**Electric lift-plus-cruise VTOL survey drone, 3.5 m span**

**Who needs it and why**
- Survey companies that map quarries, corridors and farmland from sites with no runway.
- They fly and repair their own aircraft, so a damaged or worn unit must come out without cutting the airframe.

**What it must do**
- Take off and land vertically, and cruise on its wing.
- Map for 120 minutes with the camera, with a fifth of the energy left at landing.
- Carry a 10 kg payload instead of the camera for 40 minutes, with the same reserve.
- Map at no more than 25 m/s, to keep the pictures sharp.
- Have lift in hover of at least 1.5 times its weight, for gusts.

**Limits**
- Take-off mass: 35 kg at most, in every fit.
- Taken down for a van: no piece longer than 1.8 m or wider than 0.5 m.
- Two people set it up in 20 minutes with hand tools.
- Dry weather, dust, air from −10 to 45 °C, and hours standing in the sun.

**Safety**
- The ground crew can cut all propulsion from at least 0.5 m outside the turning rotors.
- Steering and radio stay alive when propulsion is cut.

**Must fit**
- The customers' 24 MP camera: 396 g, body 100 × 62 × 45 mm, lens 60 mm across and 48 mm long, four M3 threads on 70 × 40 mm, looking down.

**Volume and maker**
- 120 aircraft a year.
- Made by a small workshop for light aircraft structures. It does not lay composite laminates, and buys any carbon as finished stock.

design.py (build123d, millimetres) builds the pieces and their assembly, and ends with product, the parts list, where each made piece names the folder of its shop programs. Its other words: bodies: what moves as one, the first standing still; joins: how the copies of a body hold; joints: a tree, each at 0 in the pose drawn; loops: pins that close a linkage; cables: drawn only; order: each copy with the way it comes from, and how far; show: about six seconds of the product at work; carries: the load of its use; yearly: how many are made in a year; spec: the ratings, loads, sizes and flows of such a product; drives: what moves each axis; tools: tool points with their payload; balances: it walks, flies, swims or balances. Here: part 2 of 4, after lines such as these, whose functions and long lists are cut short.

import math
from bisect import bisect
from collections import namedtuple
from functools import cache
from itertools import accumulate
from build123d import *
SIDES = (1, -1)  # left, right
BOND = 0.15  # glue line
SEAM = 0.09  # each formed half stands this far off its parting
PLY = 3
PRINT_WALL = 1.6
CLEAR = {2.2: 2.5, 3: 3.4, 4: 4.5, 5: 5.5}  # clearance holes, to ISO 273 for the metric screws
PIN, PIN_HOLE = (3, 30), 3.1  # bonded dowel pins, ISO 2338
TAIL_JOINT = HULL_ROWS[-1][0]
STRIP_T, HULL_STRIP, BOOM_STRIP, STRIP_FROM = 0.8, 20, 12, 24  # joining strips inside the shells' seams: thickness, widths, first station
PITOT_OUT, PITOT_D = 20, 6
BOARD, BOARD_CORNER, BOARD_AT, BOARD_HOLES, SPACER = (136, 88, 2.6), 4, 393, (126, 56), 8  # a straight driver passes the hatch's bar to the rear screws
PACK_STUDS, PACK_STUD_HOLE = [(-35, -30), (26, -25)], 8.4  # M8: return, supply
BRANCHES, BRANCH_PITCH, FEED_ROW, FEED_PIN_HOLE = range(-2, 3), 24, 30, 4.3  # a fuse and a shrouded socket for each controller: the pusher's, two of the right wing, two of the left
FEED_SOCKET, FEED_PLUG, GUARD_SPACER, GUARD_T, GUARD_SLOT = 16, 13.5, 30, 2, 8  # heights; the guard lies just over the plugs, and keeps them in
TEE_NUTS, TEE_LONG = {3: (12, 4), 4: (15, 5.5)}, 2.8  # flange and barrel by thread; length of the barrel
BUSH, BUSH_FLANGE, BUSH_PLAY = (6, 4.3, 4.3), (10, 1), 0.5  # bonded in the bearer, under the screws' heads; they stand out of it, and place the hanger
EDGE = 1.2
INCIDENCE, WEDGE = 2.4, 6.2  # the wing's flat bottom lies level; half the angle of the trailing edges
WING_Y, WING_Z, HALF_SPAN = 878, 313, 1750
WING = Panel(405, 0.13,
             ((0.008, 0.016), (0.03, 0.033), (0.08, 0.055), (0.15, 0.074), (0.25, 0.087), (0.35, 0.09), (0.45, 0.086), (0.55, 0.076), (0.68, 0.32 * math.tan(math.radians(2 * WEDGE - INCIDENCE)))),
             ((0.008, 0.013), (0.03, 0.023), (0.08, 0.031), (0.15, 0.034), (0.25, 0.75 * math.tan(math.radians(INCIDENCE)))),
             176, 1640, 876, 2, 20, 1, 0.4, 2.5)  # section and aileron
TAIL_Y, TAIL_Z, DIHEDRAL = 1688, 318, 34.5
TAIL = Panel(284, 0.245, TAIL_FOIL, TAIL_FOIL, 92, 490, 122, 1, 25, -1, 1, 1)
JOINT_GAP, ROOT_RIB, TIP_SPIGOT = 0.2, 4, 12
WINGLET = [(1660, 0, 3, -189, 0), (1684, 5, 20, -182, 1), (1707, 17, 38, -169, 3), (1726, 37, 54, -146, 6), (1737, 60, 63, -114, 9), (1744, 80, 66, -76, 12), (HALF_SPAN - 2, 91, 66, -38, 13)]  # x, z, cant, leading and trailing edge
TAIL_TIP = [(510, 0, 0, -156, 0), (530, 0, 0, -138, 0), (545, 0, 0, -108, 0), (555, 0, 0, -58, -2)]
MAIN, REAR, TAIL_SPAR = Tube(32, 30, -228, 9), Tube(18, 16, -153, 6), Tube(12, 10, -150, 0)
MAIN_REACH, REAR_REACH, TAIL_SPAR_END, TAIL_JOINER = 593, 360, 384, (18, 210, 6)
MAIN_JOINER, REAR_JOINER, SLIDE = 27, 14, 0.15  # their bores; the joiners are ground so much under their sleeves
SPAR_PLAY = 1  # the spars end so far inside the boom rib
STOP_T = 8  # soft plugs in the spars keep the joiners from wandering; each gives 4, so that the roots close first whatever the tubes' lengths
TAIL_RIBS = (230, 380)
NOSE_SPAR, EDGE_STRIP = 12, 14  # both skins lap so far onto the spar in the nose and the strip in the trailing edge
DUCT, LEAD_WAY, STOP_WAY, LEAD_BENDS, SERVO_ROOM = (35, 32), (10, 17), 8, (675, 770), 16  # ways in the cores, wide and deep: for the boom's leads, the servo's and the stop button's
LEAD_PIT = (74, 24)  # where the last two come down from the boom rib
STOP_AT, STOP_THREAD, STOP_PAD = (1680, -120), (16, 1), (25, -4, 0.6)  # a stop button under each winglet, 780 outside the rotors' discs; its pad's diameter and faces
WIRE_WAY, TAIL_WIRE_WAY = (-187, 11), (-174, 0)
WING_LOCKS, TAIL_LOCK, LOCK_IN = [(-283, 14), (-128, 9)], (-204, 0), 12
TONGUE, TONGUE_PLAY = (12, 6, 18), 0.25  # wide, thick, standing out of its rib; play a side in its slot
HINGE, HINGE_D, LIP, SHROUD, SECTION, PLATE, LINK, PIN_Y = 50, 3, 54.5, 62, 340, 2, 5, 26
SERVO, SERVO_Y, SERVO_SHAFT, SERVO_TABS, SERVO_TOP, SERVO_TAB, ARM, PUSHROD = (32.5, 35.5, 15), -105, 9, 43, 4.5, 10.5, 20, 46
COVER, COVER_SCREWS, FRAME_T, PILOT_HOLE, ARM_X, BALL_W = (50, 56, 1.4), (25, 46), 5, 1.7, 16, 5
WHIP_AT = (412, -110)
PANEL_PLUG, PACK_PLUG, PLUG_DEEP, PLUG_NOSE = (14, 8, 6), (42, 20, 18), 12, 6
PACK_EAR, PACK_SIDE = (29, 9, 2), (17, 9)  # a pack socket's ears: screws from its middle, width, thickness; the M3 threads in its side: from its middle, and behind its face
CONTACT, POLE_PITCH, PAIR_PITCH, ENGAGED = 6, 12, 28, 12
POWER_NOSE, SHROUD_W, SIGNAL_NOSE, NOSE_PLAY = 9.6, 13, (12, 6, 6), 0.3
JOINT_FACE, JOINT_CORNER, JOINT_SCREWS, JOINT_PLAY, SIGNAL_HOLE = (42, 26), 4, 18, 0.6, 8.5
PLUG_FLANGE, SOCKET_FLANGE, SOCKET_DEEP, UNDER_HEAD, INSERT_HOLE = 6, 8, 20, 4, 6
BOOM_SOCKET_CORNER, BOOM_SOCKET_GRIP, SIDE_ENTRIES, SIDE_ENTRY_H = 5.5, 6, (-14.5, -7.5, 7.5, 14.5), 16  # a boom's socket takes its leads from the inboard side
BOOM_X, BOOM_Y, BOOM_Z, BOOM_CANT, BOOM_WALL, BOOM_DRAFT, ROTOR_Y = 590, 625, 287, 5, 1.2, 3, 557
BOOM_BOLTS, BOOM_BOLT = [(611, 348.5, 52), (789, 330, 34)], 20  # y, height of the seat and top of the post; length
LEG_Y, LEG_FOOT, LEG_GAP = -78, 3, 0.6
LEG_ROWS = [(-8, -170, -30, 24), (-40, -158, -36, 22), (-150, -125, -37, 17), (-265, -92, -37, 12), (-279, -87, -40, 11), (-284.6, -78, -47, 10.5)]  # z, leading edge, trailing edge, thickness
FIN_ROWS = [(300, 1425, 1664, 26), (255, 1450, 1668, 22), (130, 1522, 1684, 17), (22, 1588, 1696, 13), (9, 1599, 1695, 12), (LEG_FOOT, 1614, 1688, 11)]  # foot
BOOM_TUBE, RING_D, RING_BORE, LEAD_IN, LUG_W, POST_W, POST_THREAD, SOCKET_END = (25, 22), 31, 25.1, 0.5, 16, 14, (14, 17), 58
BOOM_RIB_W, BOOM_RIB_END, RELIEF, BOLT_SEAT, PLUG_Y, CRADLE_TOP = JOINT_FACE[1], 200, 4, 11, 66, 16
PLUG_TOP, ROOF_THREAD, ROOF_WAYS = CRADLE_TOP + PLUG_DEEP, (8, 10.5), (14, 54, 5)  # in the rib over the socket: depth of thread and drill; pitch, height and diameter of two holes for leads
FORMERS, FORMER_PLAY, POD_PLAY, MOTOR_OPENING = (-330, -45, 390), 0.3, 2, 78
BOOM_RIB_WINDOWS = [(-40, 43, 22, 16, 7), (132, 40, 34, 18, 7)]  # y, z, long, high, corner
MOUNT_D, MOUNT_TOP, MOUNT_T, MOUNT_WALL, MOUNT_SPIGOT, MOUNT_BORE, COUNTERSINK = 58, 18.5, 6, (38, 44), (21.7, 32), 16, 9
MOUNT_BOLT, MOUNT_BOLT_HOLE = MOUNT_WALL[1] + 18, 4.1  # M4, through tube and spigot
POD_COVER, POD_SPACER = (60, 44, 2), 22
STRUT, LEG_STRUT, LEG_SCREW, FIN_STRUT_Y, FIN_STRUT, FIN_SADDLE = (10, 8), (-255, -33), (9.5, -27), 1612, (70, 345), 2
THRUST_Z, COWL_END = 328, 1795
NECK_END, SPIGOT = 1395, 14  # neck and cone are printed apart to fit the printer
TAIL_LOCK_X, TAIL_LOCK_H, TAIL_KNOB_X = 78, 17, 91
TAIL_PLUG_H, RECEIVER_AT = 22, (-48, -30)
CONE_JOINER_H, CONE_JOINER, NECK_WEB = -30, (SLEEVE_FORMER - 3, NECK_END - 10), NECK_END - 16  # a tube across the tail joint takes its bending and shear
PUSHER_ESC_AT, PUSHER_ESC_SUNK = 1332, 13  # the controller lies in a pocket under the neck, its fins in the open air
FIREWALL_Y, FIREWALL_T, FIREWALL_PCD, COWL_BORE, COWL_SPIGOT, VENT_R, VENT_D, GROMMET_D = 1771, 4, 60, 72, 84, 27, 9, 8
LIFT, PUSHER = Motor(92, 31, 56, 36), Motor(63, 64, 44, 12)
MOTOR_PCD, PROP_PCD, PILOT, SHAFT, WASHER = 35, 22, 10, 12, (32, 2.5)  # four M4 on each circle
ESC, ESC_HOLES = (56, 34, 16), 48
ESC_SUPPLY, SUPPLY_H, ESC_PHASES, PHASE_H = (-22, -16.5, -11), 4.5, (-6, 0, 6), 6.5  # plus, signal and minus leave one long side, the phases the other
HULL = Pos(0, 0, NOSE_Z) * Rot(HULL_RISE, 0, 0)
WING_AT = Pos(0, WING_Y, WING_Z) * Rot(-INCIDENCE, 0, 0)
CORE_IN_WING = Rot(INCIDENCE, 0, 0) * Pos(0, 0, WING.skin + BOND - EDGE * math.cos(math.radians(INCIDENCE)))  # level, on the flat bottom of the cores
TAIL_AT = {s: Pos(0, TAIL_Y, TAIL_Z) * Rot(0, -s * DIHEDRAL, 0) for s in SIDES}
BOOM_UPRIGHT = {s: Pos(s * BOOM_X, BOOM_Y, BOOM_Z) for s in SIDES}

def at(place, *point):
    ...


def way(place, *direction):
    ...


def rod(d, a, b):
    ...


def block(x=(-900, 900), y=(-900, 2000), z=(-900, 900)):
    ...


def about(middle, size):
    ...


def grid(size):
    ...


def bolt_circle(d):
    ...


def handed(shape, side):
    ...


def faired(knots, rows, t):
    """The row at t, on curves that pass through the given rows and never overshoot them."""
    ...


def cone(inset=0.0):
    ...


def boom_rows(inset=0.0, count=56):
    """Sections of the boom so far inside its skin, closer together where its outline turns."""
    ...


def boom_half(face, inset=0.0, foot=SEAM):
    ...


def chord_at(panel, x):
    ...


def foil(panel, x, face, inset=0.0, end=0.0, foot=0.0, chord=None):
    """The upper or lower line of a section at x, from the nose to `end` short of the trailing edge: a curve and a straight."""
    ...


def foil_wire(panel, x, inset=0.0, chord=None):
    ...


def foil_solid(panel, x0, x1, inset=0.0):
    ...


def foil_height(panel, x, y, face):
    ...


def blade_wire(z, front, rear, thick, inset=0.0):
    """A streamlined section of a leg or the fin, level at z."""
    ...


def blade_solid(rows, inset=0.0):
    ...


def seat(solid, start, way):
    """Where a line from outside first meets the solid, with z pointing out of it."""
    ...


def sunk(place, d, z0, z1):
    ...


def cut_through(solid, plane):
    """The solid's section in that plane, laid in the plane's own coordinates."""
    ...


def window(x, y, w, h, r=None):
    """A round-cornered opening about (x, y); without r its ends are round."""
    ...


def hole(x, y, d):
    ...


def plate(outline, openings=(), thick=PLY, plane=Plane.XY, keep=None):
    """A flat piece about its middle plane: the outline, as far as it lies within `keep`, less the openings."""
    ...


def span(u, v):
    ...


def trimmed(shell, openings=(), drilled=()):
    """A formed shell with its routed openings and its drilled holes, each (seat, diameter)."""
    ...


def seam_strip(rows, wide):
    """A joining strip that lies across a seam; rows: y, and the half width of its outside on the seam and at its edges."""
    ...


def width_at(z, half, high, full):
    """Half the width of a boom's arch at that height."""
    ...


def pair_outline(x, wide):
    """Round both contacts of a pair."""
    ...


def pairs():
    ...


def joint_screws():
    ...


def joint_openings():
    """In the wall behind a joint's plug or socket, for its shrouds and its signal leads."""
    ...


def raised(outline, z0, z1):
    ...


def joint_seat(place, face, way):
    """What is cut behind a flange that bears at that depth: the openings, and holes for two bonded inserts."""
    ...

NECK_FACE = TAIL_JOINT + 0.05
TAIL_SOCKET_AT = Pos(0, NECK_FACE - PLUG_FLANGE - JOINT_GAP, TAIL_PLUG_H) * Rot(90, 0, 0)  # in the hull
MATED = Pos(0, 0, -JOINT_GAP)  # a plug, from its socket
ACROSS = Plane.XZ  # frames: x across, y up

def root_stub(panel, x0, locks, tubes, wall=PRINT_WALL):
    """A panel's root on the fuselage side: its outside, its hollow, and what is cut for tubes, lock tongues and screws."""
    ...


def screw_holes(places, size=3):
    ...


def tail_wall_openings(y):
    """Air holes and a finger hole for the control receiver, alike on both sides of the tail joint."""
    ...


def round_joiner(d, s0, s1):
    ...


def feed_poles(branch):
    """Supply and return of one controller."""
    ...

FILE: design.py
def make_power_board():
    holes = [hole(x, y, 3.2) for x, y in grid(BOARD_HOLES)] + [hole(x, y, PACK_STUD_HOLE) for x, y in PACK_STUDS]
    holes += [hole(x, y, FEED_PIN_HOLE) for branch in BRANCHES for x, y in feed_poles(branch)]
    with BuildPart() as part:
        add(plate(window(0, 0, *BOARD[:2], BOARD_CORNER), holes, BOARD[2]).moved(Pos(0, 0, BOARD[2] / 2)))
    return part.part


def make_board_guard():
    """Covers the studs and the fuses while the hatch is off; the feeds rise through slots that are open to the rear."""
    slots = [window(branch * BRANCH_PITCH, BOARD[1] / 2, GUARD_SLOT, BOARD[1] - 2 * FEED_ROW + POLE_PITCH + GUARD_SLOT) for branch in BRANCHES]
    return plate(window(0, 0, *BOARD[:2], BOARD_CORNER), slots + screw_holes(grid(BOARD_HOLES)), GUARD_T)


# ---------------------------------------------------------------- Wing and tail panels

ALONG = Plane.YZ  # ribs: x aft, y up
BOOM_IN_WING = WING_AT.inverse() * BOOM_UPRIGHT[1]
PANEL_START, SPAR_END = WING.root + JOINT_GAP, BOOM_X + BOOM_RIB_W / 2
SPAR_LENGTH = SPAR_END - SPAR_PLAY - PANEL_START


def flank(ahead):
    """Half the thickness of a trailing edge wedge, so far ahead of the edge."""
    return EDGE + ahead * math.tan(math.radians(WEDGE))


def control_length(panel):
    return panel.sections * (SECTION + 2 * PLATE) + (panel.sections - 1) * LINK


def hinge_at(panel):
    """The hinge line in its panel, y along the middle of the wedge."""
    return Rot(-(WEDGE - INCIDENCE) * (panel is WING), 0, 0) * Pos(0, -HINGE, 0)


def cover_x(panel):
    return panel.control + PLATE / 2 - panel.servo_side * ARM_X


@cache
def servo_bay(panel):
    """The face of the servo frame, inside the lower skin and one rod's length ahead of the hinge."""
    front, rear = (foil_height(panel, cover_x(panel), y, -1) for y in about(SERVO_Y, COVER[1] + 14))
    bay = Pos(0, SERVO_Y, (front + rear) / 2) * Rot(math.degrees(math.atan2(rear - front, COVER[1] + 14)), 0, 0) * Pos(0, 0, panel.skin + BOND)
    hinge = at(bay.inverse() * hinge_at(panel), 0, 0, 0)
    return bay * Pos(0, hinge.Y - math.sqrt(PUSHROD ** 2 - (hinge.Z - SERVO[2] / 2) ** 2) - SERVO_SHAFT, 0)


def skin_openings(panel, face):
    length = control_length(panel)
    openings = [window(panel.control + length / 2, 10 - LIP / 2, length + 2 * panel.end_play, LIP + 20, 2)]
    if face < 0:
        openings.append(window(cover_x(panel), at(servo_bay(panel), 0, 0, 0).Y, COVER[0] + 1, COVER[1] + 1, 4.5))
    if panel is WING:
        for y, seat_z, _ in BOOM_BOLTS:
            _, y, _ = at(WING_AT.inverse(), 0, y, seat_z if face > 0 else WING_Z)
            openings.append(hole(BOOM_X, y, 12) if face > 0 else window(BOOM_X, y, POST_W + 3, LUG_W + 3, 2.5))
        if face < 0:  # wider toward the root, so that the socket comes out with its leads
            openings.append(window(BOOM_X - 4, at(BOOM_IN_WING, 0, PLUG_Y, PLUG_TOP).Y, JOINT_FACE[1] + 11, JOINT_FACE[0] + 3, 2.5))
    elif face < 0:
        openings.append(hole(*WHIP_AT, 6.5))  # SMA bulkhead
    return openings


@cache
def skin(panel, face):
    def section(x):
        outer, inner = (foil(panel, x, face, inset, foot=SEAM) for inset in (0, panel.skin))
        return Wire([*outer, Edge.make_line(outer[1] @ 1, inner[1] @ 1), *inner[::-1], Edge.make_line(inner[0] @ 0, outer[0] @ 0)])
    return trimmed(Solid.make_loft([section(x) for x in (panel.root + JOINT_GAP, panel.tip)], ruled=True), skin_openings(panel, face))


def make_skin(panel, face, side):
    with BuildPart() as part:
        add(handed(skin(panel, face), side), clean=False)
    return part.part


def nose_spar_at(panel, side):
    """The nose spar's back face, with z pointing forward."""
    upright = Rot(INCIDENCE * (panel is WING), 0, 0)
    return Pos(0, NOSE_SPAR - panel.chord, 0) * upright * Plane((0, 0, 0), x_dir=(1, side * panel.taper, 0), z_dir=(side * panel.taper, -1, 0)).location


def behind_nose_spar(panel, x):
    return NOSE_SPAR - chord_at(panel, x) + 0.6


def nose_spar_ends(panel):
    """Along the spar: it is cut square, just inside the root and the tip's spigot."""
    swept = math.hypot(1, panel.taper)
    return math.ceil((panel.root + JOINT_GAP) * swept), math.floor((panel.tip - TIP_SPIGOT - 0.5 - NOSE_SPAR * panel.taper) * swept)


def nose_spar_room(panel):
    return foil_solid(panel, panel.root - 30, panel.tip + 30, panel.skin + BOND).moved(nose_spar_at(panel, 1).inverse())


def make_nose_spar(panel, side):
    with BuildPart() as left:
        add(nose_spar_room(panel))
        add(block(nose_spar_ends(panel), z=(0, NOSE_SPAR)), mode=Mode.INTERSECT)
    with BuildPart() as part:
        add(handed(left.part, side))
    return part.part


def edge_strip_outline():
    fore, aft = ([foil(WING, WING.root, face, WING.skin + BOND, end)[1] @ 1 for face in SIDES] for end in (EDGE_STRIP, 0.5))
    return Face(Wire.make_polygon([(p.Y, p.Z) for p in (*fore, *aft[::-1])]))


AILERON_FROM = WING.control - WING.end_play - PLY - 7  # clear of the end of its shroud spar


def make_edge_strip():
    """Closes the wing's torsion box inboard of the aileron."""
    return plate(edge_strip_outline(), [], AILERON_FROM - PANEL_START, ALONG)


def in_core(y, z):
    return tuple(at(CORE_IN_WING.inverse(), 0, y, z))[1:]


def core_ends(outer):
    return (SPAR_END + BOND, WING.tip - TIP_SPIGOT - 0.5) if outer else (PANEL_START + ROOT_RIB + BOND, SPAR_END - BOOM_RIB_W - BOND)


def core_outline(outer):
    """A core's plan: from the nose spar to the edge strip or the aileron's shroud, with notches for the heads of the lock tongues."""
    (x0, x1), edge, shroud = core_ends(outer), -EDGE_STRIP - BOND, -SHROUD - PLY - 1.5
    front = [(x, in_core(NOSE_SPAR - WING.chord, 0)[0] + WING.taper * x + BOND) for x in (x0, x1)]
    with BuildSketch() as outline:
        Polygon(*front, *([(x1, shroud), (AILERON_FROM, shroud), (AILERON_FROM, edge)] if outer else [(x1, edge)]), (x0, edge), align=None)
        if outer:
            fillet(outline.vertices().sort_by_distance((AILERON_FROM, shroud))[0], 5.5)
        else:
            add([window(x0, in_core(y, z)[0], 16, TONGUE[0] + 16, 5.5) for y, z in WING_LOCKS], mode=Mode.SUBTRACT)
    return outline.sketch.face()


def servo_in_core():
    return cover_x(WING), at(CORE_IN_WING.inverse() * servo_bay(WING), 0, 0, 0).Y


def lead_ways():
    """The grooves under an outer core, with their depths: to the servo, and to the stop button."""
    (x, y), start = servo_in_core(), in_core(*WIRE_WAY)[0]
    fork = [(SPAR_END - 10, start), (LEAD_BENDS[0], start)]
    return [([*fork, (LEAD_BENDS[1], y), (x, y)], LEAD_WAY[1]), ([fork[1], (WING.tip, STOP_AT[1])], STOP_WAY)]


def core_pockets(outer):
    """What is cut into a core from below, with its depth: the servo and its frame, or the spars and the leads."""
    if outer:
        pit = window(SPAR_END - 10 + LEAD_PIT[0] / 2, in_core(*WIRE_WAY)[0], *LEAD_PIT, 5.5)
        return [(window(*servo_in_core(), COVER[0] + 15, COVER[1] + 15, 8), FRAME_T + 0.3), (window(*servo_in_core(), COVER[0] + 2, COVER[1], 5.5), SERVO_ROOM), (pit, DUCT[1])]
    x = (WING.root - 20, SPAR_END)
    tubes = [(span(x, about(y, tube.d + 1)), math.ceil(z + tube.d / 2 + 0.3)) for tube in (MAIN, REAR) for y, z in [in_core(tube.y, tube.z)]]
    return [*tubes, (span(x, about(in_core(*WIRE_WAY)[0], DUCT[0])), DUCT[1])]


@cache
def core(outer):
    x0, x1 = core_ends(outer)
    with BuildPart() as part:
        add(foil_solid(WING, x0 - 20, x1 + 20, WING.skin + BOND).moved(CORE_IN_WING.inverse()))
        extrude(core_outline(outer), 60, both=True, mode=Mode.INTERSECT)
        for pocket, depth in core_pockets(outer):
            extrude(pocket, depth, both=True, mode=Mode.SUBTRACT)
        for points, depth in lead_ways() if outer else []:
            with BuildSketch():
                for a, b in zip(points, points[1:]):
                    SlotCenterPoint((Vector(a) + Vector(b)) / 2, b, LEAD_WAY[0])
            extrude(amount=depth, both=True, mode=Mode.SUBTRACT)
    return part.part


def make_core(outer, side):
    with BuildPart() as part:
        add(handed(core(outer), side))
    return part.part


def rib(panel, x, thick, openings):
    outboard = x + thick / 2
    outline = ALONG.to_local_coords(Face(foil_wire(panel, outboard, panel.skin + BOND)).moved(Pos(-outboard, 0, 0)))
    before_shroud = panel.control - 8 < x < panel.control + control_length(panel) + 8
    return plate(outline, openings, thick, ALONG, span((behind_nose_spar(panel, outboard), -(SHROUD + PLY + 0.5) if before_shroud else -16), (-50, 50)))


def tube_hole(tube):
    return hole(tube.y, tube.z, tube.d + BOND)


def rib_window(panel, x, y0, y1):
    """A lightening slot between y0 and y1, as high as the rib allows."""
    top, bottom = (f(foil_height(panel, x, y, face) for y in (y0 + 5, y1 - 5)) for f, face in ((min, 1), (max, -1)))
    return window((y0 + y1) / 2, round((top + bottom) / 2), y1 - y0, min(round(top - bottom) - 11, y1 - y0 - 2))


def tongue_holes(locks):
    return [span(about(y, TONGUE[0] + BOND), about(z, TONGUE[1] + BOND)) for y, z in locks]


def root_rib_x(panel):
    return panel.root + JOINT_GAP + ROOT_RIB / 2


def root_rib_threads():
    return [(WIRE_WAY[0] + y, WIRE_WAY[1] + z) for y, z in joint_screws()]


def make_wing_root_rib():
    """Between the spars a post stays between the plug's two shrouds; it carries the shear, and the plug is screwed to it."""
    x = root_rib_x(WING)
    plug = [*[opening.moved(Pos(WIRE_WAY)) for opening in joint_openings()], *[hole(y, z, 3) for y, z in root_rib_threads()]]  # M3
    return rib(WING, x, ROOT_RIB, [tube_hole(MAIN), tube_hole(REAR), *tongue_holes(WING_LOCKS), *plug, rib_window(WING, x, -352, -304), rib_window(WING, x, -110, -76)])


def make_tail_root_rib():
    x, plug = root_rib_x(TAIL), span(*[about(middle, size + BOND) for middle, size in zip(TAIL_WIRE_WAY, PANEL_PLUG)])
    return rib(TAIL, x, ROOT_RIB, [tube_hole(TAIL_SPAR), plug, *tongue_holes([TAIL_LOCK]), rib_window(TAIL, x, -134, -76)])


def make_tail_rib(x):
    way = [hole(*TAIL_WIRE_WAY, 10)] if x == TAIL_RIBS[0] else []
    return rib(TAIL, x, PLY, [tube_hole(TAIL_SPAR), rib_window(TAIL, x, -136, -84), *way])


def make_tube_stop(tube):
    return plate(hole(0, 0, tube.bore - BOND), thick=STOP_T, plane=ALONG)


def make_lock_tongue():
    wide, thick, out = TONGUE
    with BuildPart() as part:
        with BuildSketch():
            with Locations(((ROOT_RIB - out) / 2, 0)):
                Rectangle(out + ROOT_RIB, wide)
            chamfer(vertices().group_by(Axis.X)[0], 1.5)
            with Locations((ROOT_RIB + 3, 0)):
                RectangleRounded(6, wide + 10, 1)
            with Locations((-LOCK_IN - JOINT_GAP, 0)):
                Circle(2, mode=Mode.SUBTRACT)  # M4
        extrude(amount=thick / 2, both=True)
    return part.part


def boom_rib_outline():
    """In the boom's frame, from the nose spar aft."""
    section = Face(foil_wire(WING, SPAR_END, WING.skin + BOND)).moved(Pos(-BOOM_RIB_W / 2, 0, 0) * BOOM_IN_WING.inverse())
    nose = at(BOOM_IN_WING.inverse(), 0, behind_nose_spar(WING, SPAR_END), 0).Y
    return (ALONG.to_local_coords(section) & span((nose, BOOM_RIB_END), (0, 100))).faces()[0]


SOCKET_ROOF = PLUG_TOP + JOINT_GAP + SOCKET_DEEP


def boom_rib_openings():
    """The spars' sliding seats, the lightening windows, and the socket's notch, which is open below."""
    notch = window(PLUG_Y, (PLUG_TOP - 10 + SOCKET_ROOF) / 2, JOINT_FACE[0] + JOINT_PLAY, SOCKET_ROOF - PLUG_TOP + 10, BOOM_SOCKET_CORNER)
    return [*[hole(*tuple(at(BOOM_IN_WING.inverse(), 0, t.y, t.z))[1:], t.d + SLIDE) for t in (MAIN, REAR)], *[window(*size) for size in BOOM_RIB_WINDOWS], notch]


def boom_rib_pockets():
    """Place, size and top of the seats for the boom's posts; only the front post places the boom fore and aft."""
    return [(y - BOOM_Y, (POST_W + 2 * BOND, LUG_W + play), top) for (y, _, top), play in zip(BOOM_BOLTS, (2 * BOND, 1.5))]


def reliefs(y, size):
    """Drilled in a milled pocket's corners."""
    return [(i, y + j) for i, j in grid([v - RELIEF / 2 for v in size])]


def make_boom_rib():
    """Takes the boom's posts, bolts and socket and the ends of both spars, and passes their loads to skins and cores."""
    with BuildPart() as part:
        add(plate(boom_rib_outline(), boom_rib_openings(), BOOM_RIB_W, ALONG))
        for y, size, top in boom_rib_pockets():
            with BuildSketch():
                add([span(about(0, size[0]), about(y, size[1])), *[hole(*place, RELIEF) for place in reliefs(y, size)]])
            extrude(amount=top, mode=Mode.SUBTRACT)
        for y, seat_z, top in BOOM_BOLTS:
            add([rod(d, (0, y - BOOM_Y, z), (0, y - BOOM_Y, 90)) for d, z in ((CLEAR[5], top - 1), (BOLT_SEAT, seat_z - BOOM_Z))], mode=Mode.SUBTRACT)
        with Locations(*[Pos(x, PLUG_Y, SOCKET_ROOF) * Rot(180, 0, 0) for x in about(0, JOINT_SCREWS)]):
            Hole(1.5, ROOF_THREAD[0])  # M3
            Hole(1.25, ROOF_THREAD[1])
        pitch, z, d = ROOF_WAYS
        add([rod(d, (-BOOM_RIB_W, y, z), (BOOM_RIB_W, y, z)) for y in about(PLUG_Y, pitch)], mode=Mode.SUBTRACT)
    return part.part


def tip_wire(panel, x, z, cant, front, rear, inset=0.0):
    return foil_wire(panel, 0, inset, rear - front).moved(Pos(x, rear, z) * Rot(0, -cant, 0))


def tip_rows(panel):
    return [(panel.tip + BOND, 0, 0, -chord_at(panel, panel.tip), 0), *(WINGLET if panel is WING else TAIL_TIP)]


@cache
def tip_outside(panel):
    return Solid.make_loft([tip_wire(panel, *row) for row in tip_rows(panel)])


@cache
def stop_seat(side):
    """In the wing, with z pointing out of the winglet and x toward its tip."""
    skin_at = seat(handed(tip_outside(WING), side), (side * STOP_AT[0], STOP_AT[1], -50), (0, 0, 1))
    out = way(skin_at, 0, 0, 1)
    return Plane(skin_at.position, x_dir=out.cross(Vector(0, side, 0)), z_dir=out).location


@cache
def panel_tip(panel):
    rows, (wall, hollow_to) = tip_rows(panel), (2.8, 5) if panel is WING else (2.2, 4)
    with BuildPart() as part:
        add(tip_outside(panel))
        extrude(Face(foil_wire(panel, panel.tip + BOND, panel.skin + BOND)), TIP_SPIGOT, dir=(-1, 0, 0))
        add(Solid.make_loft([tip_wire(panel, *row, wall) for row in [(panel.tip - TIP_SPIGOT - 1, *rows[0][1:]), *rows[:hollow_to]]]), mode=Mode.SUBTRACT)
        if panel is WING:
            add(sunk(stop_seat(1), *STOP_PAD))
            add(sunk(stop_seat(1), STOP_THREAD[0] + 0.25, -6, 2), mode=Mode.SUBTRACT)
    return part.part


def make_tip(panel, side):
    with BuildPart() as part:
        add(handed(panel_tip(panel), side))
    return part.part


# ---------------------------------------------------------------- Control surfaces, about their hinge line

NOSE_R = flank(HINGE) * math.cos(math.radians(WEDGE))
SHROUD_Y = HINGE - SHROUD - PLY / 2


def control_outline():
    touch = NOSE_R * math.sin(math.radians(WEDGE)), NOSE_R * math.cos(math.radians(WEDGE))
    with BuildSketch() as outline:
        with BuildLine():
            ThreePointArc(touch, (-NOSE_R, 0), (touch[0], -touch[1]))
            Polyline((touch[0], -touch[1]), (HINGE, -EDGE), (HINGE, EDGE), touch)
        make_face()
    return outline.sketch.face()


def control_cells():
    """Three cells, a bore that guides and bears the hinge wire from end to end, and a port for the drive pins."""
    with BuildSketch() as cells:
        add(control_outline())
        offset(amount=-1, kind=Kind.INTERSECTION)
        add([hole(0, 0, HINGE_D + 2.4), span(about(0, 1), (-9, 9)), span(about(PIN_Y, PIN[0] + 2), (-9, 9)), span((HINGE - 9, HINGE), (-9, 9))], mode=Mode.SUBTRACT)
    return [*cells.sketch.faces(), hole(0, 0, HINGE_D + 0.4), pin_hole()]


def pin_hole():
    return hole(PIN_Y, 0, PIN_HOLE)


def make_control_section():
    return plate(control_outline(), control_cells(), SECTION, ALONG)


def make_end_plate():
    return plate(control_outline(), [hole(0, 0, HINGE_D + 0.2), pin_hole()], PLATE, ALONG)


def make_link_plate():
    return plate(control_outline(), [pin_hole()], LINK, ALONG, span((6.5, HINGE), (-9, 9)))


def make_horn():
    with BuildSketch() as outline:
        add(control_outline())
        with Locations((0, -ARM)):
            Circle(3.5)
        Polygon((2, -5), (-3.2, -ARM + 1.4), (2.3, -ARM - 2.6), (22, -3), align=None)
    return plate(outline.sketch, [hole(0, 0, HINGE_D + 0.2), hole(0, -ARM, 2.1), pin_hole()], PLATE, ALONG)


def hinge_lug(points, radius=None):
    with BuildSketch() as outline:
        add(span(about(SHROUD_Y, PLY), (-3, 3)))
        Polygon(*[(y, -z) for y, z in points], *points[::-1], align=None)
        if radius:
            Circle(radius)
    return plate(outline.sketch, [hole(0, 0, HINGE_D + 0.1)], plane=ALONG)


def make_end_lug():
    return hinge_lug([(HINGE - SHROUD, 6.3), *[(y, flank(HINGE - y) - TAIL.skin - BOND) for y in (-6, HINGE - 12)]])


def make_middle_lug():
    return hinge_lug([(HINGE - SHROUD, 5.5), (0, 4.5)], 4.5)


def lug_places(panel):
    """The middle lug places an aileron along the span, and the end play lets each surface grow for 40 K and by its glue lines."""
    half = control_length(panel) / 2 + panel.end_play + PLY / 2
    return -half, half


def make_shroud_spar(panel):
    middle, half = panel.control + control_length(panel) / 2, lug_places(panel)[1] + 6
    ends = [(x, (foil_height(panel, middle + x, -SHROUD, 1) if panel is TAIL else flank(SHROUD)) - panel.skin - BOND) for x in (-half, half)]
    outline = Face(Wire.make_polygon([*[(x, -z) for x, z in ends], *ends[::-1]]))
    return plate(outline, [span(about(x, PLY + BOND), about(0, 6 + BOND)) for x in (*lug_places(panel), *[0] * (panel.sections - 1))], plane=ACROSS)


def make_hinge_wire(panel):
    with BuildPart() as part:
        Cylinder(HINGE_D / 2, 2 * lug_places(panel)[1] + PLY, rotation=(0, 90, 0))
        chamfer(part.edges().filter_by(GeomType.CIRCLE), LEAD_IN)
    return part.part


def make_servo_frame():
    with BuildPart() as part:
        with BuildSketch():
            RectangleRounded(COVER[0] + 14, COVER[1] + 14, 8)
            Rectangle(COVER[0] - 2, COVER[1] - 3, mode=Mode.SUBTRACT)
            with Locations(*[(x, y + math.copysign(2, y)) for x, y in grid(COVER_SCREWS)]):
                RectangleRounded(9, 12, 3.5)
            with Locations(*grid(COVER_SCREWS)):
                Circle(PILOT_HOLE / 2, mode=Mode.SUBTRACT)
        extrude(amount=FRAME_T)
    return part.part


def make_servo_cover():
    tab = ARM_X - SERVO_TAB - 2
    with BuildPart() as part:
        with BuildSketch():
            RectangleRounded(*COVER[:2], 4)
            add([window(ARM_X, 0, 3.4, 38), *screw_holes(grid(COVER_SCREWS), 2.2)], mode=Mode.SUBTRACT)
        extrude(amount=-COVER[2])
        for end in SIDES:
            add(block((tab - 7, tab), (end * (SERVO[1] / 2 + 0.3), end * (SERVO_TABS / 2 + 3.6)), (0, 12)))
            add(rod(PILOT_HOLE, (tab - 7, end * SERVO_TABS / 2, SERVO[2] / 2), (tab, end * SERVO_TABS / 2, SERVO[2] / 2)), mode=Mode.SUBTRACT)
    return part.part

# ---------------------------------------------------------------- Booms

def boom_openings(face):
    if face > 0:
        return [*[hole(0, end * ROTOR_Y, MOTOR_OPENING) for end in SIDES], *[window(0, y - BOOM_Y, 26, 21, 3) for y, _, _ in BOOM_BOLTS], window(0, PLUG_Y, JOINT_FACE[1] + 8, JOINT_FACE[0] + 22, 6)]
    hatches = [window(0, end * ROTOR_Y, POD_COVER[0] + 1, POD_COVER[1] + 2 * POD_PLAY, 6.5) for end in SIDES]  # for controller and motor screws
    return [window(0, LEG_Y, POST_W + 2, LUG_W + 2, 2.5), *hatches]


def make_boom_shell(face):
    with BuildPart() as part:
        add(boom_half(face))
        add(boom_half(face, BOOM_WALL, -1), mode=Mode.SUBTRACT)
    return trimmed(part.part, boom_openings(face))


def boom_strip_rows():
    z = BOOM_STRIP / 2 + 1  # a shell's inside starts 1 beyond its rim
    rows = [row for row in boom_rows(BOOM_WALL + BOND) if abs(row[0]) < ROTOR_Y + 30]
    return [(y, half - 0.05, min(width_at(z, half, top + 1, full), width_at(z, half, bottom + 1, min(full, 2.6)))) for y, half, top, bottom, full in rows]


def make_boom_strip():
    return seam_strip(boom_strip_rows(), BOOM_STRIP)


BOOM_TUBE_HALF = ROTOR_Y - MOUNT_WALL[1]
PINNED = (*[y - BOOM_Y for y, _, _ in BOOM_BOLTS], PLUG_Y, LEG_Y)  # lugs, plug cradle, leg socket


def cross_hole(cant=0, y=0):
    return rod(PIN_HOLE, (-RING_D, y, 0), (RING_D, y, 0)).moved(Rot(0, cant, 0))


def make_boom_tube():
    """Its cross holes place and clock every fitting; the pins' lie where bending does not stress it."""
    with BuildPart() as part:
        add(plate(hole(0, 0, BOOM_TUBE[0]), [hole(0, 0, BOOM_TUBE[1])], 2 * BOOM_TUBE_HALF, ACROSS))
        add([cross_hole(y=y) for y in PINNED], mode=Mode.SUBTRACT)
        add([rod(MOUNT_BOLT_HOLE, (0, y, -20), (0, y, 20)) for y in about(0, 2 * (ROTOR_Y - MOUNT_BOLT))], mode=Mode.SUBTRACT)
    return part.part


def make_pod_cover():
    return plate(window(0, 0, *POD_COVER[:2], 6), [*[window(x, 0, 5, 32) for x in (-11, 0, 11)], *screw_holes([(x, 0) for x in about(0, ESC_HOLES)])], POD_COVER[2])


def wire_side(y):
    return 1 if y < PLUG_Y else -1


def make_boom_former(y):
    narrow = y + math.copysign(PLY / 2, y if y == FORMERS[0] else -y)
    with BuildSketch() as outline:
        for face in SIDES:
            add(cut_through(boom_half(face, BOOM_WALL + BOND, -1), ACROSS.offset(-narrow)) & span((-60, 60), (0, face * 60)))
    side = outline.sketch.bounding_box().max.X
    seam = span((-wire_side(y) * (side - 2.5), -wire_side(y) * 40), about(0, BOOM_STRIP + 1))  # clears the joining strip
    return plate(outline.sketch, [hole(0, 0, BOOM_TUBE[0] + (BOND if y == FORMERS[1] else FORMER_PLAY)), span((0, wire_side(y) * 40), (-8.5, 8.5)), seam], plane=ACROSS)


def ring_outline(reach):
    with BuildSketch() as outline:
        Circle(RING_D / 2)
        with Locations((0, reach / 2)):
            Rectangle(POST_W, abs(reach))
        fillet([v for v in outline.vertices() if math.isclose(abs(v.X), POST_W / 2) and abs(v.Y) < RING_D / 2], 4)
        chamfer([v for v in outline.vertices() if abs(v.Y - reach) < 0.01], 0.8)
    return outline.sketch.face()


def tube_ring(reach):
    """A ring that is bonded on the boom tube, with a post up (or down) to that height."""
    with BuildPart() as part:
        add(plate(ring_outline(reach), [hole(0, 0, RING_BORE)], LUG_W, ACROSS))
        chamfer([edge for edge in part.edges().filter_by(GeomType.CIRCLE) if math.isclose(edge.radius, RING_BORE / 2)], LEAD_IN)
    return part.part


def make_boom_lug(top):
    """The front one's post reaches deep into the wing's rib, and takes a side load on the leg. The pin's hole sets the rotors' cant; the lug is turned round for the right boom."""
    with BuildPart() as part:
        add(tube_ring(top))
        add(cross_hole(BOOM_CANT), mode=Mode.SUBTRACT)
        with Locations((0, 0, top)):
            Hole(2.5, POST_THREAD[0])  # M5
            Hole(2.1, POST_THREAD[1])
    return part.part


def make_leg_socket():
    with BuildPart() as part:
        add(tube_ring(-SOCKET_END))
        add(cross_hole(), mode=Mode.SUBTRACT)
        add(rod(STRUT[0] + 0.1, (0, 0, -SOCKET_END), (0, 0, LEG_STRUT[1] + 0.5)), mode=Mode.SUBTRACT)
        add(rod(3, (-POST_W, 0, LEG_SCREW[1]), (POST_W, 0, LEG_SCREW[1])), mode=Mode.SUBTRACT)  # M3
    return part.part


def make_plug_cradle():
    with BuildPart() as part:
        with BuildSketch(ACROSS):
            Circle(RING_D / 2)
            add(span(about(0, RING_D), (0, CRADLE_TOP + 2)))
            Circle((BOOM_TUBE[0] + 2 * BOND) / 2, mode=Mode.SUBTRACT)
            add(span(about(0, JOINT_FACE[1] + 2 * BOND), (CRADLE_TOP, 40)), mode=Mode.SUBTRACT)
        extrude(amount=10, both=True)
        add(cross_hole(BOOM_CANT), mode=Mode.SUBTRACT)
        with Locations(*[(x, 0, CRADLE_TOP) for x in about(0, JOINT_SCREWS)]):
            Hole(2, 5)  # M3 inserts
    return part.part


MOUNT_UNDER = MOUNT_TOP - MOUNT_T


def mount_outline():
    with BuildSketch() as outline:
        Circle(MOUNT_D / 2)
        with Locations((0, MOUNT_WALL[1] / 2)):
            Rectangle(BOOM_TUBE[0], MOUNT_WALL[1])
        fillet([v for v in outline.vertices() if 0 < v.Y < MOUNT_D / 2], 8)
    return outline.sketch.face()


def make_motor_mount():
    half = BOOM_TUBE[0] / 2
    with BuildPart() as part:
        extrude(mount_outline().moved(Pos(0, 0, MOUNT_UNDER)), MOUNT_T, dir=(0, 0, 1))
        add(block((-half, half), MOUNT_WALL, (-half, MOUNT_UNDER)))
        with BuildSketch(ACROSS.offset(-MOUNT_WALL[1])):
            Circle(MOUNT_SPIGOT[0] / 2)
        extrude(amount=-MOUNT_SPIGOT[1])
        chamfer(part.edges().group_by(Axis.Y)[-1], LEAD_IN)
        add(rod(MOUNT_BORE, (0, MOUNT_WALL[0] - 1, 0), (0, MOUNT_WALL[1] + MOUNT_SPIGOT[1], 0)), mode=Mode.SUBTRACT)
        add(rod(MOUNT_BOLT_HOLE, (0, MOUNT_BOLT, -half), (0, MOUNT_BOLT, half)), mode=Mode.SUBTRACT)
        with Locations(Plane.XY.offset(MOUNT_UNDER).reverse()):
            Hole(MOUNT_BORE / 2, MOUNT_T)
            with Locations(*bolt_circle(MOTOR_PCD)):
                CounterSinkHole(CLEAR[4] / 2, COUNTERSINK / 2, MOUNT_T, 90)
            with Locations(*[(s * ESC_HOLES / 2, 0) for s in SIDES]):
                Hole(1.5, MOUNT_T)  # M3
    return part.part


def blade(rows, y, strut, *solid):
    """A hollow leg or fin, with a web round its carbon strut; it is not hollowed within `solid`."""
    with BuildPart() as hollow:
        add(blade_solid([(rows[0][0] + 1, *rows[0][1:]), *rows[1:-2]], 1.4))
        add([block(y=about(y, STRUT[0] + 3), z=(strut[0] - 3, 400)), *solid], mode=Mode.SUBTRACT)
    with BuildPart() as part:
        add(blade_solid(rows))
        add(hollow.part, mode=Mode.SUBTRACT)
        add(rod(STRUT[0] + BOND, (0, y, strut[0]), (0, y, 400)), mode=Mode.SUBTRACT)
    return part.part


def make_leg():
    x, z = LEG_SCREW
    with BuildPart() as part:
        add(blade(LEG_ROWS, LEG_Y, LEG_STRUT, block(y=about(LEG_Y, LUG_W + 6), z=(-SOCKET_END - 4, 400)), block(z=(-400, LEG_STRUT[0] + 20))))
        add(block(about(0, POST_W + 2 * BOND), about(LEG_Y, LUG_W + 2 * BOND), (-SOCKET_END, 0)), mode=Mode.SUBTRACT)
        add([rod(CLEAR[3], (0, LEG_Y, z), (20, LEG_Y, z)), rod(6.4, (x, LEG_Y, z), (20, LEG_Y, z))], mode=Mode.SUBTRACT)
        add(boom_half(-1, -LEG_GAP, 0), mode=Mode.SUBTRACT)
    return part.part


def make_prop_washer():
    return plate(hole(0, 0, WASHER[0]), [hole(0, 0, 8), *screw_holes(bolt_circle(PROP_PCD), 4)], WASHER[1])


# ---------------------------------------------------------------- Tail cone

NECK_WALL = TAIL_JOINT + JOINT_GAP + ROOT_RIB  # the rear face of its front wall
THRUST_AT = Pos(0, FIREWALL_Y + FIREWALL_T, THRUST_Z) * Rot(-90, 0, 0)


def slab(s0, s1):
    return block(y=(s0, s1)).moved(HULL)


def cowl_seats():
    return [Pos(0, TAIL_Y - SPIGOT / 2, THRUST_Z) * Rot(0, angle, 0) * Pos(0, 0, COWL_SPIGOT / 2) for angle in (0, 120, 240)]


def firewall_seats():
    return [THRUST_AT * Pos(x, y, -FIREWALL_T) for x, y in bolt_circle(FIREWALL_PCD)]


@cache
def pusher_esc_at():
    """The floor of the controller's pocket, with z pointing out of it and y forward."""
    skin_at = seat(cone(), at(HULL, 0, PUSHER_ESC_AT, -200), way(HULL, 0, 0, 1))
    return Plane(at(skin_at, 0, 0, -PUSHER_ESC_SUNK), x_dir=(1, 0, 0), z_dir=way(skin_at, 0, 0, 1)).location


PHASE_WINDOW = (0, -57, 30, 10)  # the phases pass under the joiner


def esc_pocket():
    """The pocket's outside; and the pocket with its holes for inserts, and a slot in each end wall for that end's leads."""
    wide, long, high = ESC
    with BuildPart() as boss:
        add(block(about(0, wide + 6), about(0, long + 6), (-2, high)))
        add([rod(9, (x, 0, -7), (x, 0, 0)) for x in about(0, ESC_HOLES)])
    slots = [block((leads[0] - 4.5, leads[-1] + 4.5), (0, end * (long / 2 + 4)), about(h, 7.5)) for leads, h, end in ((ESC_SUPPLY, SUPPLY_H, 1), (ESC_PHASES, PHASE_H, -1))]
    cuts = [block(about(0, wide + 2), about(0, long + 2), (0, 2 * high)), *slots, *[rod(4 + BOND, (x, 0, -INSERT_HOLE), (x, 0, 1)) for x in about(0, ESC_HOLES)]]
    return boss.part.moved(pusher_esc_at()), [cut.moved(pusher_esc_at()) for cut in cuts]


def make_tail_neck():
    boss, pocket = esc_pocket()
    web = plate(span((-100, 100), (-100, 100)), [window(0, 20, 112, 52, 20), window(*PHASE_WINDOW)], plane=ACROSS).moved(Pos(0, NECK_WEB, 0))
    with BuildPart() as hollow:
        add(cone(PRINT_WALL) & slab(NECK_WALL, NECK_END - 8))
        add(cone(PRINT_WALL + BOND + 2) & slab(NECK_END - 9, NECK_END + SPIGOT + 1))
        for side in SIDES:
            for h in about(TAIL_LOCK_H, TONGUE[0] + 14):  # gussets over and under each tongue's head
                add(block((side * (TAIL_LOCK_X - 14), side * 120), (TAIL_JOINT, NECK_WALL + 20), about(h, 3)).moved(HULL), mode=Mode.SUBTRACT)
        seats = [round_joiner(MAIN.bore + 6, *ends) for ends in ((TAIL_JOINT, NECK_WALL + 10), about(NECK_WEB, 12))]
        post = block(about(0, PAIR_PITCH - SHROUD_W + 3), (TAIL_JOINT, NECK_FACE + INSERT_HOLE + 2), about(TAIL_PLUG_H, JOINT_FACE[1] + 2))
        add([boss, *[solid.moved(HULL) for solid in (web, post, *seats)]], mode=Mode.SUBTRACT)
    with BuildPart() as part:
        add(cone() & slab(NECK_FACE, NECK_END))
        add(cone(PRINT_WALL + BOND) & slab(NECK_END - 1, NECK_END + SPIGOT))
        add(hollow.part, mode=Mode.SUBTRACT)
        through = TAIL_JOINT - 1, NECK_WALL + 0.5
        tongues = [block(about(side * TAIL_LOCK_X, TONGUE[1] + 2 * BOND), through, about(TAIL_LOCK_H, TONGUE[0] + 2 * BOND)) for side in SIDES]
        add([cut.moved(HULL) for cut in (*tail_wall_openings(through), *tongues, round_joiner(MAIN.bore, TAIL_JOINT - 1, NECK_END))], mode=Mode.SUBTRACT)
        add(joint_seat(HULL * TAIL_SOCKET_AT * MATED, -PLUG_FLANGE, -1), mode=Mode.SUBTRACT)
        add(pocket, mode=Mode.SUBTRACT)
    with BuildPart() as upright:
        add(part.part.moved(HULL.inverse()))
    return upright.part


COWL_SEAT = 2  # wall left under the head of a cowl screw


def make_tail_cone():
    outside, stub_hollow, stub_cuts = root_stub(TAIL, 30, [TAIL_LOCK], [(TAIL_SPAR, STRUT[0])])
    stub_cuts[0] = rod(STRUT[0] + BOND, (TAIL_JOINER[0], TAIL_SPAR.y, 0), (TAIL.root + 1, TAIL_SPAR.y, 0))
    stub_cuts.insert(1, block((50, TAIL.root + 1), *[about(middle, size + 2 * BOND) for middle, size in zip(TAIL_WIRE_WAY, PANEL_PLUG)]))
    both = lambda shape: [handed(shape, side).moved(TAIL_AT[side]) for side in SIDES]
    sleeves = both(rod(STRUT[0] + 4, (0, TAIL_SPAR.y, 0), (TAIL.root - 1, TAIL_SPAR.y, 0)))
    with BuildPart() as hollow:
        add(cone(PRINT_WALL) & block(y=(0, TAIL_Y - SPIGOT - 2)))
        add(rod(COWL_SPIGOT + 2 * BOND, (0, TAIL_Y - SPIGOT - 3, THRUST_Z), (0, TAIL_Y + 1, THRUST_Z)))
        add(both(stub_hollow & block(y=(-400, -SPIGOT - 12))))
        add([*sleeves, block(about(0, 8), about(TAIL_Y + TAIL_SPAR.y, 16), (200, TAIL_Z + 9)), rod(STRUT[0] + 5, (0, FIN_STRUT_Y, 200), (0, FIN_STRUT_Y, 400))], mode=Mode.SUBTRACT)
    with BuildPart() as part:
        add(cone() & slab(NECK_END, 2000) & block(y=(0, TAIL_Y)))
        add(both(outside))
        add(hollow.part, mode=Mode.SUBTRACT)
        for cut in stub_cuts:
            add(both(cut), mode=Mode.SUBTRACT)
        add(rod(STRUT[0] + BOND, (0, FIN_STRUT_Y, 200), (0, FIN_STRUT_Y, FIN_STRUT[1])), mode=Mode.SUBTRACT)
        for place in cowl_seats():
            add([sunk(place, CLEAR[3], -1, 12), sunk(place, 6.4, COWL_SEAT, 12)], mode=Mode.SUBTRACT)
    return part.part


def make_motor_cowl():
    axis = lambda d, y0, y1: rod(d, (0, y0, THRUST_Z), (0, y1, THRUST_Z))
    with BuildPart() as hollow:
        add(cone(PRINT_WALL) & block(y=(TAIL_Y + 3, FIREWALL_Y - 4)) & Solid.make_cone(130, 30, 100, Plane((0, FIREWALL_Y - 102, THRUST_Z), z_dir=(0, 1, 0))))
        add([axis(COWL_SPIGOT - 5, TAIL_Y - SPIGOT - 1, TAIL_Y + 4), axis(COWL_BORE - 10, FIREWALL_Y - 10, FIREWALL_Y + 1), axis(COWL_BORE, FIREWALL_Y, COWL_END + 1)])
        add([sunk(place, 9, -6, 0) for place in cowl_seats()], mode=Mode.SUBTRACT)
        add([sunk(place, 11, -24, 0) for place in firewall_seats()], mode=Mode.SUBTRACT)
    with BuildPart() as part:
        add(cone() & block(y=(TAIL_Y, 2000)))
        add(axis(COWL_SPIGOT, TAIL_Y - SPIGOT, TAIL_Y + 1))
        add(hollow.part, mode=Mode.SUBTRACT)
        add([sunk(place, 4, -8, 1) for place in cowl_seats()], mode=Mode.SUBTRACT)
        add([sunk(place, 5, -8, 1) for place in firewall_seats()], mode=Mode.SUBTRACT)
        with BuildSketch(Plane.XY.offset(THRUST_Z)):  # the propeller draws cooling air in here and through the firewall
            add([window(x, TAIL_Y + 28, 7, 36) for x in (-12, 0, 12)])
        extrude(amount=-60, mode=Mode.SUBTRACT)
    return part.part


PHASE_HOLES = [(MOTOR_PCD / 2, 0), (0, MOTOR_PCD / 2), (-MOTOR_PCD / 2, 0)]  # under the motor's base, well inside its rotor


def make_firewall():
    """Of laminate, which keeps the motor's heat from the cowl."""
    with BuildPart() as part:
        with BuildSketch():
            Circle(COWL_BORE / 2 - BOND)
            add([hole(0, 0, 16), *screw_holes(bolt_circle(MOTOR_PCD) + bolt_circle(FIREWALL_PCD), 4), *[hole(x, y, GROMMET_D) for x, y in PHASE_HOLES]], mode=Mode.SUBTRACT)
            with PolarLocations(VENT_R, 8, 22.5):
                Circle(VENT_D / 2, mode=Mode.SUBTRACT)
        extrude(amount=FIREWALL_T / 2, both=True)
    return part.part


def make_fin():
    with BuildPart() as part:
        add(blade(FIN_ROWS, FIN_STRUT_Y, FIN_STRUT, cone(-BOND - FIN_SADDLE)))
        add([rod(5, (0, y, FIN_ROWS[1][0]), (0, y, 400)) for y in about(FIN_STRUT_Y - 20, 90)], mode=Mode.SUBTRACT)  # drain holes
        add(cone(-BOND), mode=Mode.SUBTRACT)
    return part.part


# ---------------------------------------------------------------- Bought parts

ON_FLOOR = (Align.CENTER, Align.CENTER, Align.MIN)
SCREW_HEADS = {"socket": {2: (3.8, 2), 3: (5.5, 3), 4: (7, 4)}, "button": {3: (5.7, 1.65), 4: (7.6, 2.2), 5: (9.5, 2.75)}, "pan": {2.2: (4.2, 1.8)}}
SMA = 6.35, 0.706  # 1/4-36 UNS
NUTS = {2: (4, 2.2), 4: (7, 3.2), SMA[0]: (8, 1.8), STOP_THREAD[0]: (19, 3), PITOT_D: (10, 3.2)}


def turned(*outline):
    """A round piece from its half outline, (radius, z)."""
    with BuildPart() as part:
        with BuildSketch(Plane.XZ):
            Polygon(*outline, align=None)
        revolve(axis=Axis.Z)
    return part.part


def make_screw(kind, d, length):
    head, high = (2.24 * d, 0) if kind == "countersunk" else SCREW_HEADS[kind][d]
    top = {"socket": [(head / 2, 0.9 * high), (0.45 * head, high)], "countersunk": []}.get(kind, [(head / 2, 0.2 * high), (0.4 * head, 0.7 * high), (0.25 * head, high)])
    with BuildPart() as part:
        add(turned((0, -length), (0.38 * d, -length), (d / 2, 0.12 * d - length), (d / 2, -0.62 * d * (kind == "countersunk")), (head / 2, 0), *top, (0, high)))
        with BuildSketch(Plane.XY.offset(high)):
            RegularPolygon(0.32 * d, 6, major_radius=False)
        extrude(amount=-0.4 * d, mode=Mode.SUBTRACT)
    return part.part


def make_thumb_screw(d, length, collar):
    with BuildPart() as part:
        Cylinder(d / 2, length, align=(Align.CENTER, Align.CENTER, Align.MAX))
        Cylinder(d, collar, align=ON_FLOOR)
        with BuildSketch(Plane.XY.offset(collar)):
            Circle(8)
            with PolarLocations(8.4, 12):
                Circle(1.2, mode=Mode.SUBTRACT)
        extrude(amount=2 * d)
    return part.part


def make_nut(d):
    flats, high = NUTS[d]
    with BuildPart() as part:
        with BuildSketch():
            RegularPolygon(flats / 2, 6, major_radius=False)
            Circle(d / 2, mode=Mode.SUBTRACT)
        extrude(amount=high)
    return part.part


def make_tee_nut(d):
    flange, barrel = TEE_NUTS[d]
    return turned((d / 2, -1), (flange / 2, -1), (flange / 2, 0), (barrel / 2, 0), (barrel / 2, TEE_LONG), (d / 2, TEE_LONG))


def make_bearer_bush():
    (d, bore, long), (flange, thick) = BUSH, BUSH_FLANGE
    return turned((bore / 2, -thick), (flange / 2, -thick), (flange / 2, 0), (d / 2, 0), (d / 2, long), (bore / 2, long))


def make_bar(d, length):
    return turned((0, 0), (d / 2 - 0.3, 0), (d / 2, 0.6), (d / 2, length - 0.6), (d / 2 - 0.3, length), (0, length))


def make_sleeve(d, bore, z0, z1):
    return turned((bore / 2, z0), (d / 2, z0), (d / 2, z1), (bore / 2, z1))


def make_tube(d, bore, length):
    return make_sleeve(d, bore, 0, length)


def make_joiner(d, bore, length):
    r = (d - SLIDE) / 2
    return turned((bore / 2, 0), (r - LEAD_IN, 0), (r, 2 * LEAD_IN), (r, length - 2 * LEAD_IN), (r - LEAD_IN, length), (bore / 2, length))


BEARING = (12, 24, 6)  # 6901


def bearing_heights(motor):
    return 2, motor.high - 9 - BEARING[2]


def make_stator(motor):
    """Base, bearing tube and the hub of the laminations."""
    r, top, seat_r = motor.d / 2, motor.high - 9, BEARING[1] / 2
    with BuildPart() as part:
        add(turned((seat_r, 0), (motor.base / 2, 0), (motor.base / 2, 4), (motor.base / 2 - 2, 6), (14, 6), (14, 12), (max(r - 17, 15), 12), (max(r - 17, 15), top - 3), (14, top - 3), (14, top), (seat_r, top)))
        with Locations(*[(x, y, 6) for x, y in bolt_circle(MOTOR_PCD)]):
            Hole(2, 6)  # M4
        if motor is PUSHER:
            with Locations(*[(x, y, 6) for x, y in PHASE_HOLES]):
                Hole(2.75, 6)
    return part.part


def make_winding(motor):
    r = motor.d / 2
    with BuildPart() as part:
        with BuildSketch(Plane.XY.offset(8)):
            Circle(r - 4.6)
            Circle(max(r - 17, 15), mode=Mode.SUBTRACT)
            with PolarLocations(r - 8, motor.poles, 180 / motor.poles):
                Rectangle(12, 1.2, mode=Mode.SUBTRACT)
        extrude(amount=motor.high - 17)
    return part.part


def make_magnet_ring(motor):
    r = motor.d / 2
    with BuildPart() as part:
        with BuildSketch(Plane.XY.offset(5)):
            Circle(r)
            Circle(r - 4, mode=Mode.SUBTRACT)
            with PolarLocations(r - 4, motor.poles * 7 // 6):
                Rectangle(4, 1.2, mode=Mode.SUBTRACT)
        extrude(amount=motor.high - 12)
    return part.part


def make_bell(motor):
    """Spoked cap and shaft."""
    r, top, shaft = motor.d / 2, motor.high, SHAFT / 2 - 0.02
    with BuildPart() as part:
        add(turned((0, 1), (shaft, 1), (shaft, top - 9), (7.5, top - 9), (7.5, top - 8), (16, top - 8), (18, top - 6), (r - 4, top - 7), (r, top - 7), (r - 2, top - 4.5), (18, top - 2), (16, top), (PILOT / 2, top), (PILOT / 2, top + 6), (0, top + 6)))
        with BuildSketch(Plane.XY.offset(top)):
            with PolarLocations((r + 14) / 2, 6, 30):
                Circle(min((r - 25) / 2, 9))
            with Locations(*bolt_circle(PROP_PCD)):
                Circle(2)  # M4
        extrude(amount=-8, mode=Mode.SUBTRACT)
    return part.part


def make_bearing():
    bore, d, wide = BEARING
    return turned((bore / 2, 0), (7.9, 0), (7.9, 0.4), (10.2, 0.4), (10.2, 0), (d / 2, 0), (d / 2, wide), (10.2, wide), (10.2, wide - 0.4), (7.9, wide - 0.4), (7.9, wide), (bore / 2, wide))


def make_propeller(rows, hub, hand, thrust=1):
    """hand 1 turns clockwise, seen from its hub's top; thrust 1 pulls away from the motor, -1 pushes toward it."""
    one = Solid.make_loft([blade_wire(r, -0.4 * chord, 0.6 * chord, thick).moved(Pos(0, 0, hub / 2) * Rot(-thrust * pitch, 0, 0) * Rot(0, 90, 0)) for r, chord, pitch, thick in (faired([r[0] for r in rows], rows, rows[0][0] + (rows[-1][0] - rows[0][0]) * (1 - math.cos(k * math.pi / 14)) / 2) for k in range(15))])
    one = one if hand > 0 else one.mirror(Plane.XZ)
    with BuildPart() as part:
        Cylinder(WASHER[0] / 2 + 1, hub, align=ON_FLOOR)
        add([one, one.rotate(Axis.Z, 180)])
        with BuildSketch():
            add([hole(0, 0, PILOT + 0.05), *[hole(x, y, 4.2) for x, y in bolt_circle(PROP_PCD)]])
        extrude(amount=hub, mode=Mode.SUBTRACT)
    return part.part


ESC_EAR = 7


def make_esc():
    wide, long, high = ESC
    with BuildPart() as part:
        with BuildSketch():
            RectangleRounded(wide, long, 2)
        extrude(amount=high)
        with BuildSketch(Plane.XY.offset(high)):
            with GridLocations(4, 0, 9, 1):
                Rectangle(2, long)
        extrude(amount=-2, mode=Mode.SUBTRACT)
        for s in SIDES:
            add([block((s * (ESC_HOLES / 2 - 3.5), s * wide), (-4, 4), (ESC_EAR, high)), rod(CLEAR[3], (s * ESC_HOLES / 2, 0, 0), (s * ESC_HOLES / 2, 0, high))], mode=Mode.SUBTRACT)
    return part.part


def make_servo():
    """The origin is on the shaft, in the plane of the arm."""
    deep, long, thick = SERVO
    with BuildPart() as part:
        add(block((-SERVO_TOP - deep, -SERVO_TOP), about(-SERVO_SHAFT, long), about(0, thick)))
        fillet(part.edges().filter_by(Axis.X), 1.5)
        add(block((-SERVO_TAB - 2, -SERVO_TAB), about(-SERVO_SHAFT, SERVO_TABS + 7), about(0, thick - 3)))
        add([rod(2.4, (-20, y, 0), (0, y, 0)) for y in about(-SERVO_SHAFT, SERVO_TABS)] + [rod(5.1, (-SERVO_TOP - 8, 0, 0), (0, 0, 0))], mode=Mode.SUBTRACT)
    return part.part


def make_servo_output():
    with BuildPart() as part:
        with BuildSketch(ALONG):
            Circle(4.5)
            with Locations((0, -ARM)):
                Circle(3)
            Polygon((-4, 0), (-3, -ARM), (3, -ARM), (4, 0), align=None)
            add(hole(0, -ARM, 2.1), mode=Mode.SUBTRACT)
        extrude(amount=PLATE / 2, both=True)
        add([rod(8, (-SERVO_TOP + 0.1, 0, 0), (0, 0, 0)), rod(5, (-SERVO_TOP - 7.9, 0, 0), (0, 0, 0))])
    return part.part


def make_pushrod():
    with BuildPart() as part:
        add(rod(3, (0, 3, 0), (0, PUSHROD - 3, 0)))
        for y, way in ((0, 1), (PUSHROD, -1)):
            add([rod(7.4, (-1.6, y, 0), (1.6, y, 0)), rod(4.6, (0, y + way * 5, 0), (0, y + way * 16, 0))])
            add(rod(4.86, (-2, y, 0), (2, y, 0)), mode=Mode.SUBTRACT)
    return part.part


def make_link_ball():
    return turned((1, 0), (3, 0), (3, 0.85), (2.4, 0.85), (2.4, BALL_W - 0.85), (3, BALL_W - 0.85), (3, BALL_W), (1, BALL_W))


def plug_nose(size, play):
    with BuildSketch() as nose:
        Rectangle(size[0] - 3 + play, size[1] - 3 + play)
        chamfer(nose.vertices().group_by(Axis.Y)[0], size[1] / 5)  # the key
    return nose.sketch


def make_plug(size):
    with BuildPart() as part:
        Box(*size[:2], PLUG_DEEP, align=(Align.CENTER, Align.CENTER, Align.MAX))
        extrude(plug_nose(size, 0), PLUG_NOSE)
        chamfer(part.edges().group_by(Axis.Z)[-1], size[1] / 16)
        with Locations(*[(s * size[0] / 4, 0, PLUG_NOSE) for s in SIDES]):
            Hole(size[1] / 6, PLUG_NOSE)
    return part.part


def make_socket(size):
    with BuildPart() as part:
        Box(*size[:2], PLUG_DEEP, align=ON_FLOOR)
        extrude(plug_nose(size, 0.2), PLUG_NOSE + 0.2, mode=Mode.SUBTRACT)
        with Locations(*[(s * size[0] / 4, 0, 1) for s in SIDES]):
            Cylinder(size[1] / 6, PLUG_NOSE, align=ON_FLOOR)
    return part.part


def make_pack_socket():
    """It is screwed by its ears under the centre deck, or by its side to the pack bulkhead."""
    (reach, wide, thick), (x, z) = PACK_EAR, PACK_SIDE
    with BuildPart() as part:
        add(make_socket(PACK_PLUG))
        add([block((end * PACK_PLUG[0] / 2, end * (reach + wide / 2)), about(0, wide), (0, thick)) for end in SIDES])
        add([rod(CLEAR[3], (end * reach, 0, -1), (end * reach, 0, thick + 1)) for end in SIDES], mode=Mode.SUBTRACT)
        add([rod(3, (end * x, 4, z), (end * x, PACK_PLUG[1] / 2 + 1, z)) for end in SIDES], mode=Mode.SUBTRACT)  # M3
    return part.part


def power_nose(x, play=0.0, square=False):
    wide = POWER_NOSE + play
    return window(x, 0, wide, wide + POLE_PITCH, 1) if square else pair_outline(x, wide)


def contacts(*xs):
    return [hole(x, y, CONTACT) for x in xs for y in about(0, POLE_PITCH)]


def power_plug(body, noses, xs):
    """The noses stand on z = 0, with a lead-in; each holds two sprung sleeves."""
    with BuildPart() as part:
        add(body)
        add([raised(nose, 0, ENGAGED) for nose in noses])
        chamfer(part.edges().group_by(Axis.Z)[-1], 0.6)
        add([raised(contact, 0, ENGAGED) for contact in contacts(*xs)], mode=Mode.SUBTRACT)
    return part.part


def power_socket(body, wells, xs):
    """The pins stand 1 below its face."""
    with BuildPart() as part:
        add(body)
        add([raised(well, 0, ENGAGED + 0.2) for well in wells], mode=Mode.SUBTRACT)
        add([raised(contact, 1, ENGAGED + 1) for contact in contacts(*xs)])
    return part.part


def signal_nose(play):
    return raised(plug_nose([size + 3 for size in SIGNAL_NOSE[:2]], play).face(), 0, SIGNAL_NOSE[2] + play)


def screw_seats(head, back):
    """Counterbored from the mating face, so that a half can be changed from outside."""
    return [raised(hole(x, y, d), 0, z) for x, y in joint_screws() for d, z in ((6.2, head), (CLEAR[3], back))]


def joint_body(flange, back):
    return [raised(window(0, 0, *JOINT_FACE, JOINT_CORNER), 0, flange), *[raised(pair_outline(x, SHROUD_W), flange, back) for x in pairs()]]


def boom_noses(play=0.0):
    """One is square. The right boom has its plug turned round, so a boom on the wrong wing stops 12 short, before a contact or a bolt takes."""
    return [power_nose(x, play, square=x > 0) for x in pairs()]


def make_joint_plug():
    with BuildPart() as part:
        add(power_plug(joint_body(-PLUG_FLANGE, -PLUG_FLANGE - ROOT_RIB), [power_nose(x) for x in pairs()], pairs()))
        add(signal_nose(0))
        add(screw_seats(UNDER_HEAD - PLUG_FLANGE, -PLUG_FLANGE), mode=Mode.SUBTRACT)
    return part.part
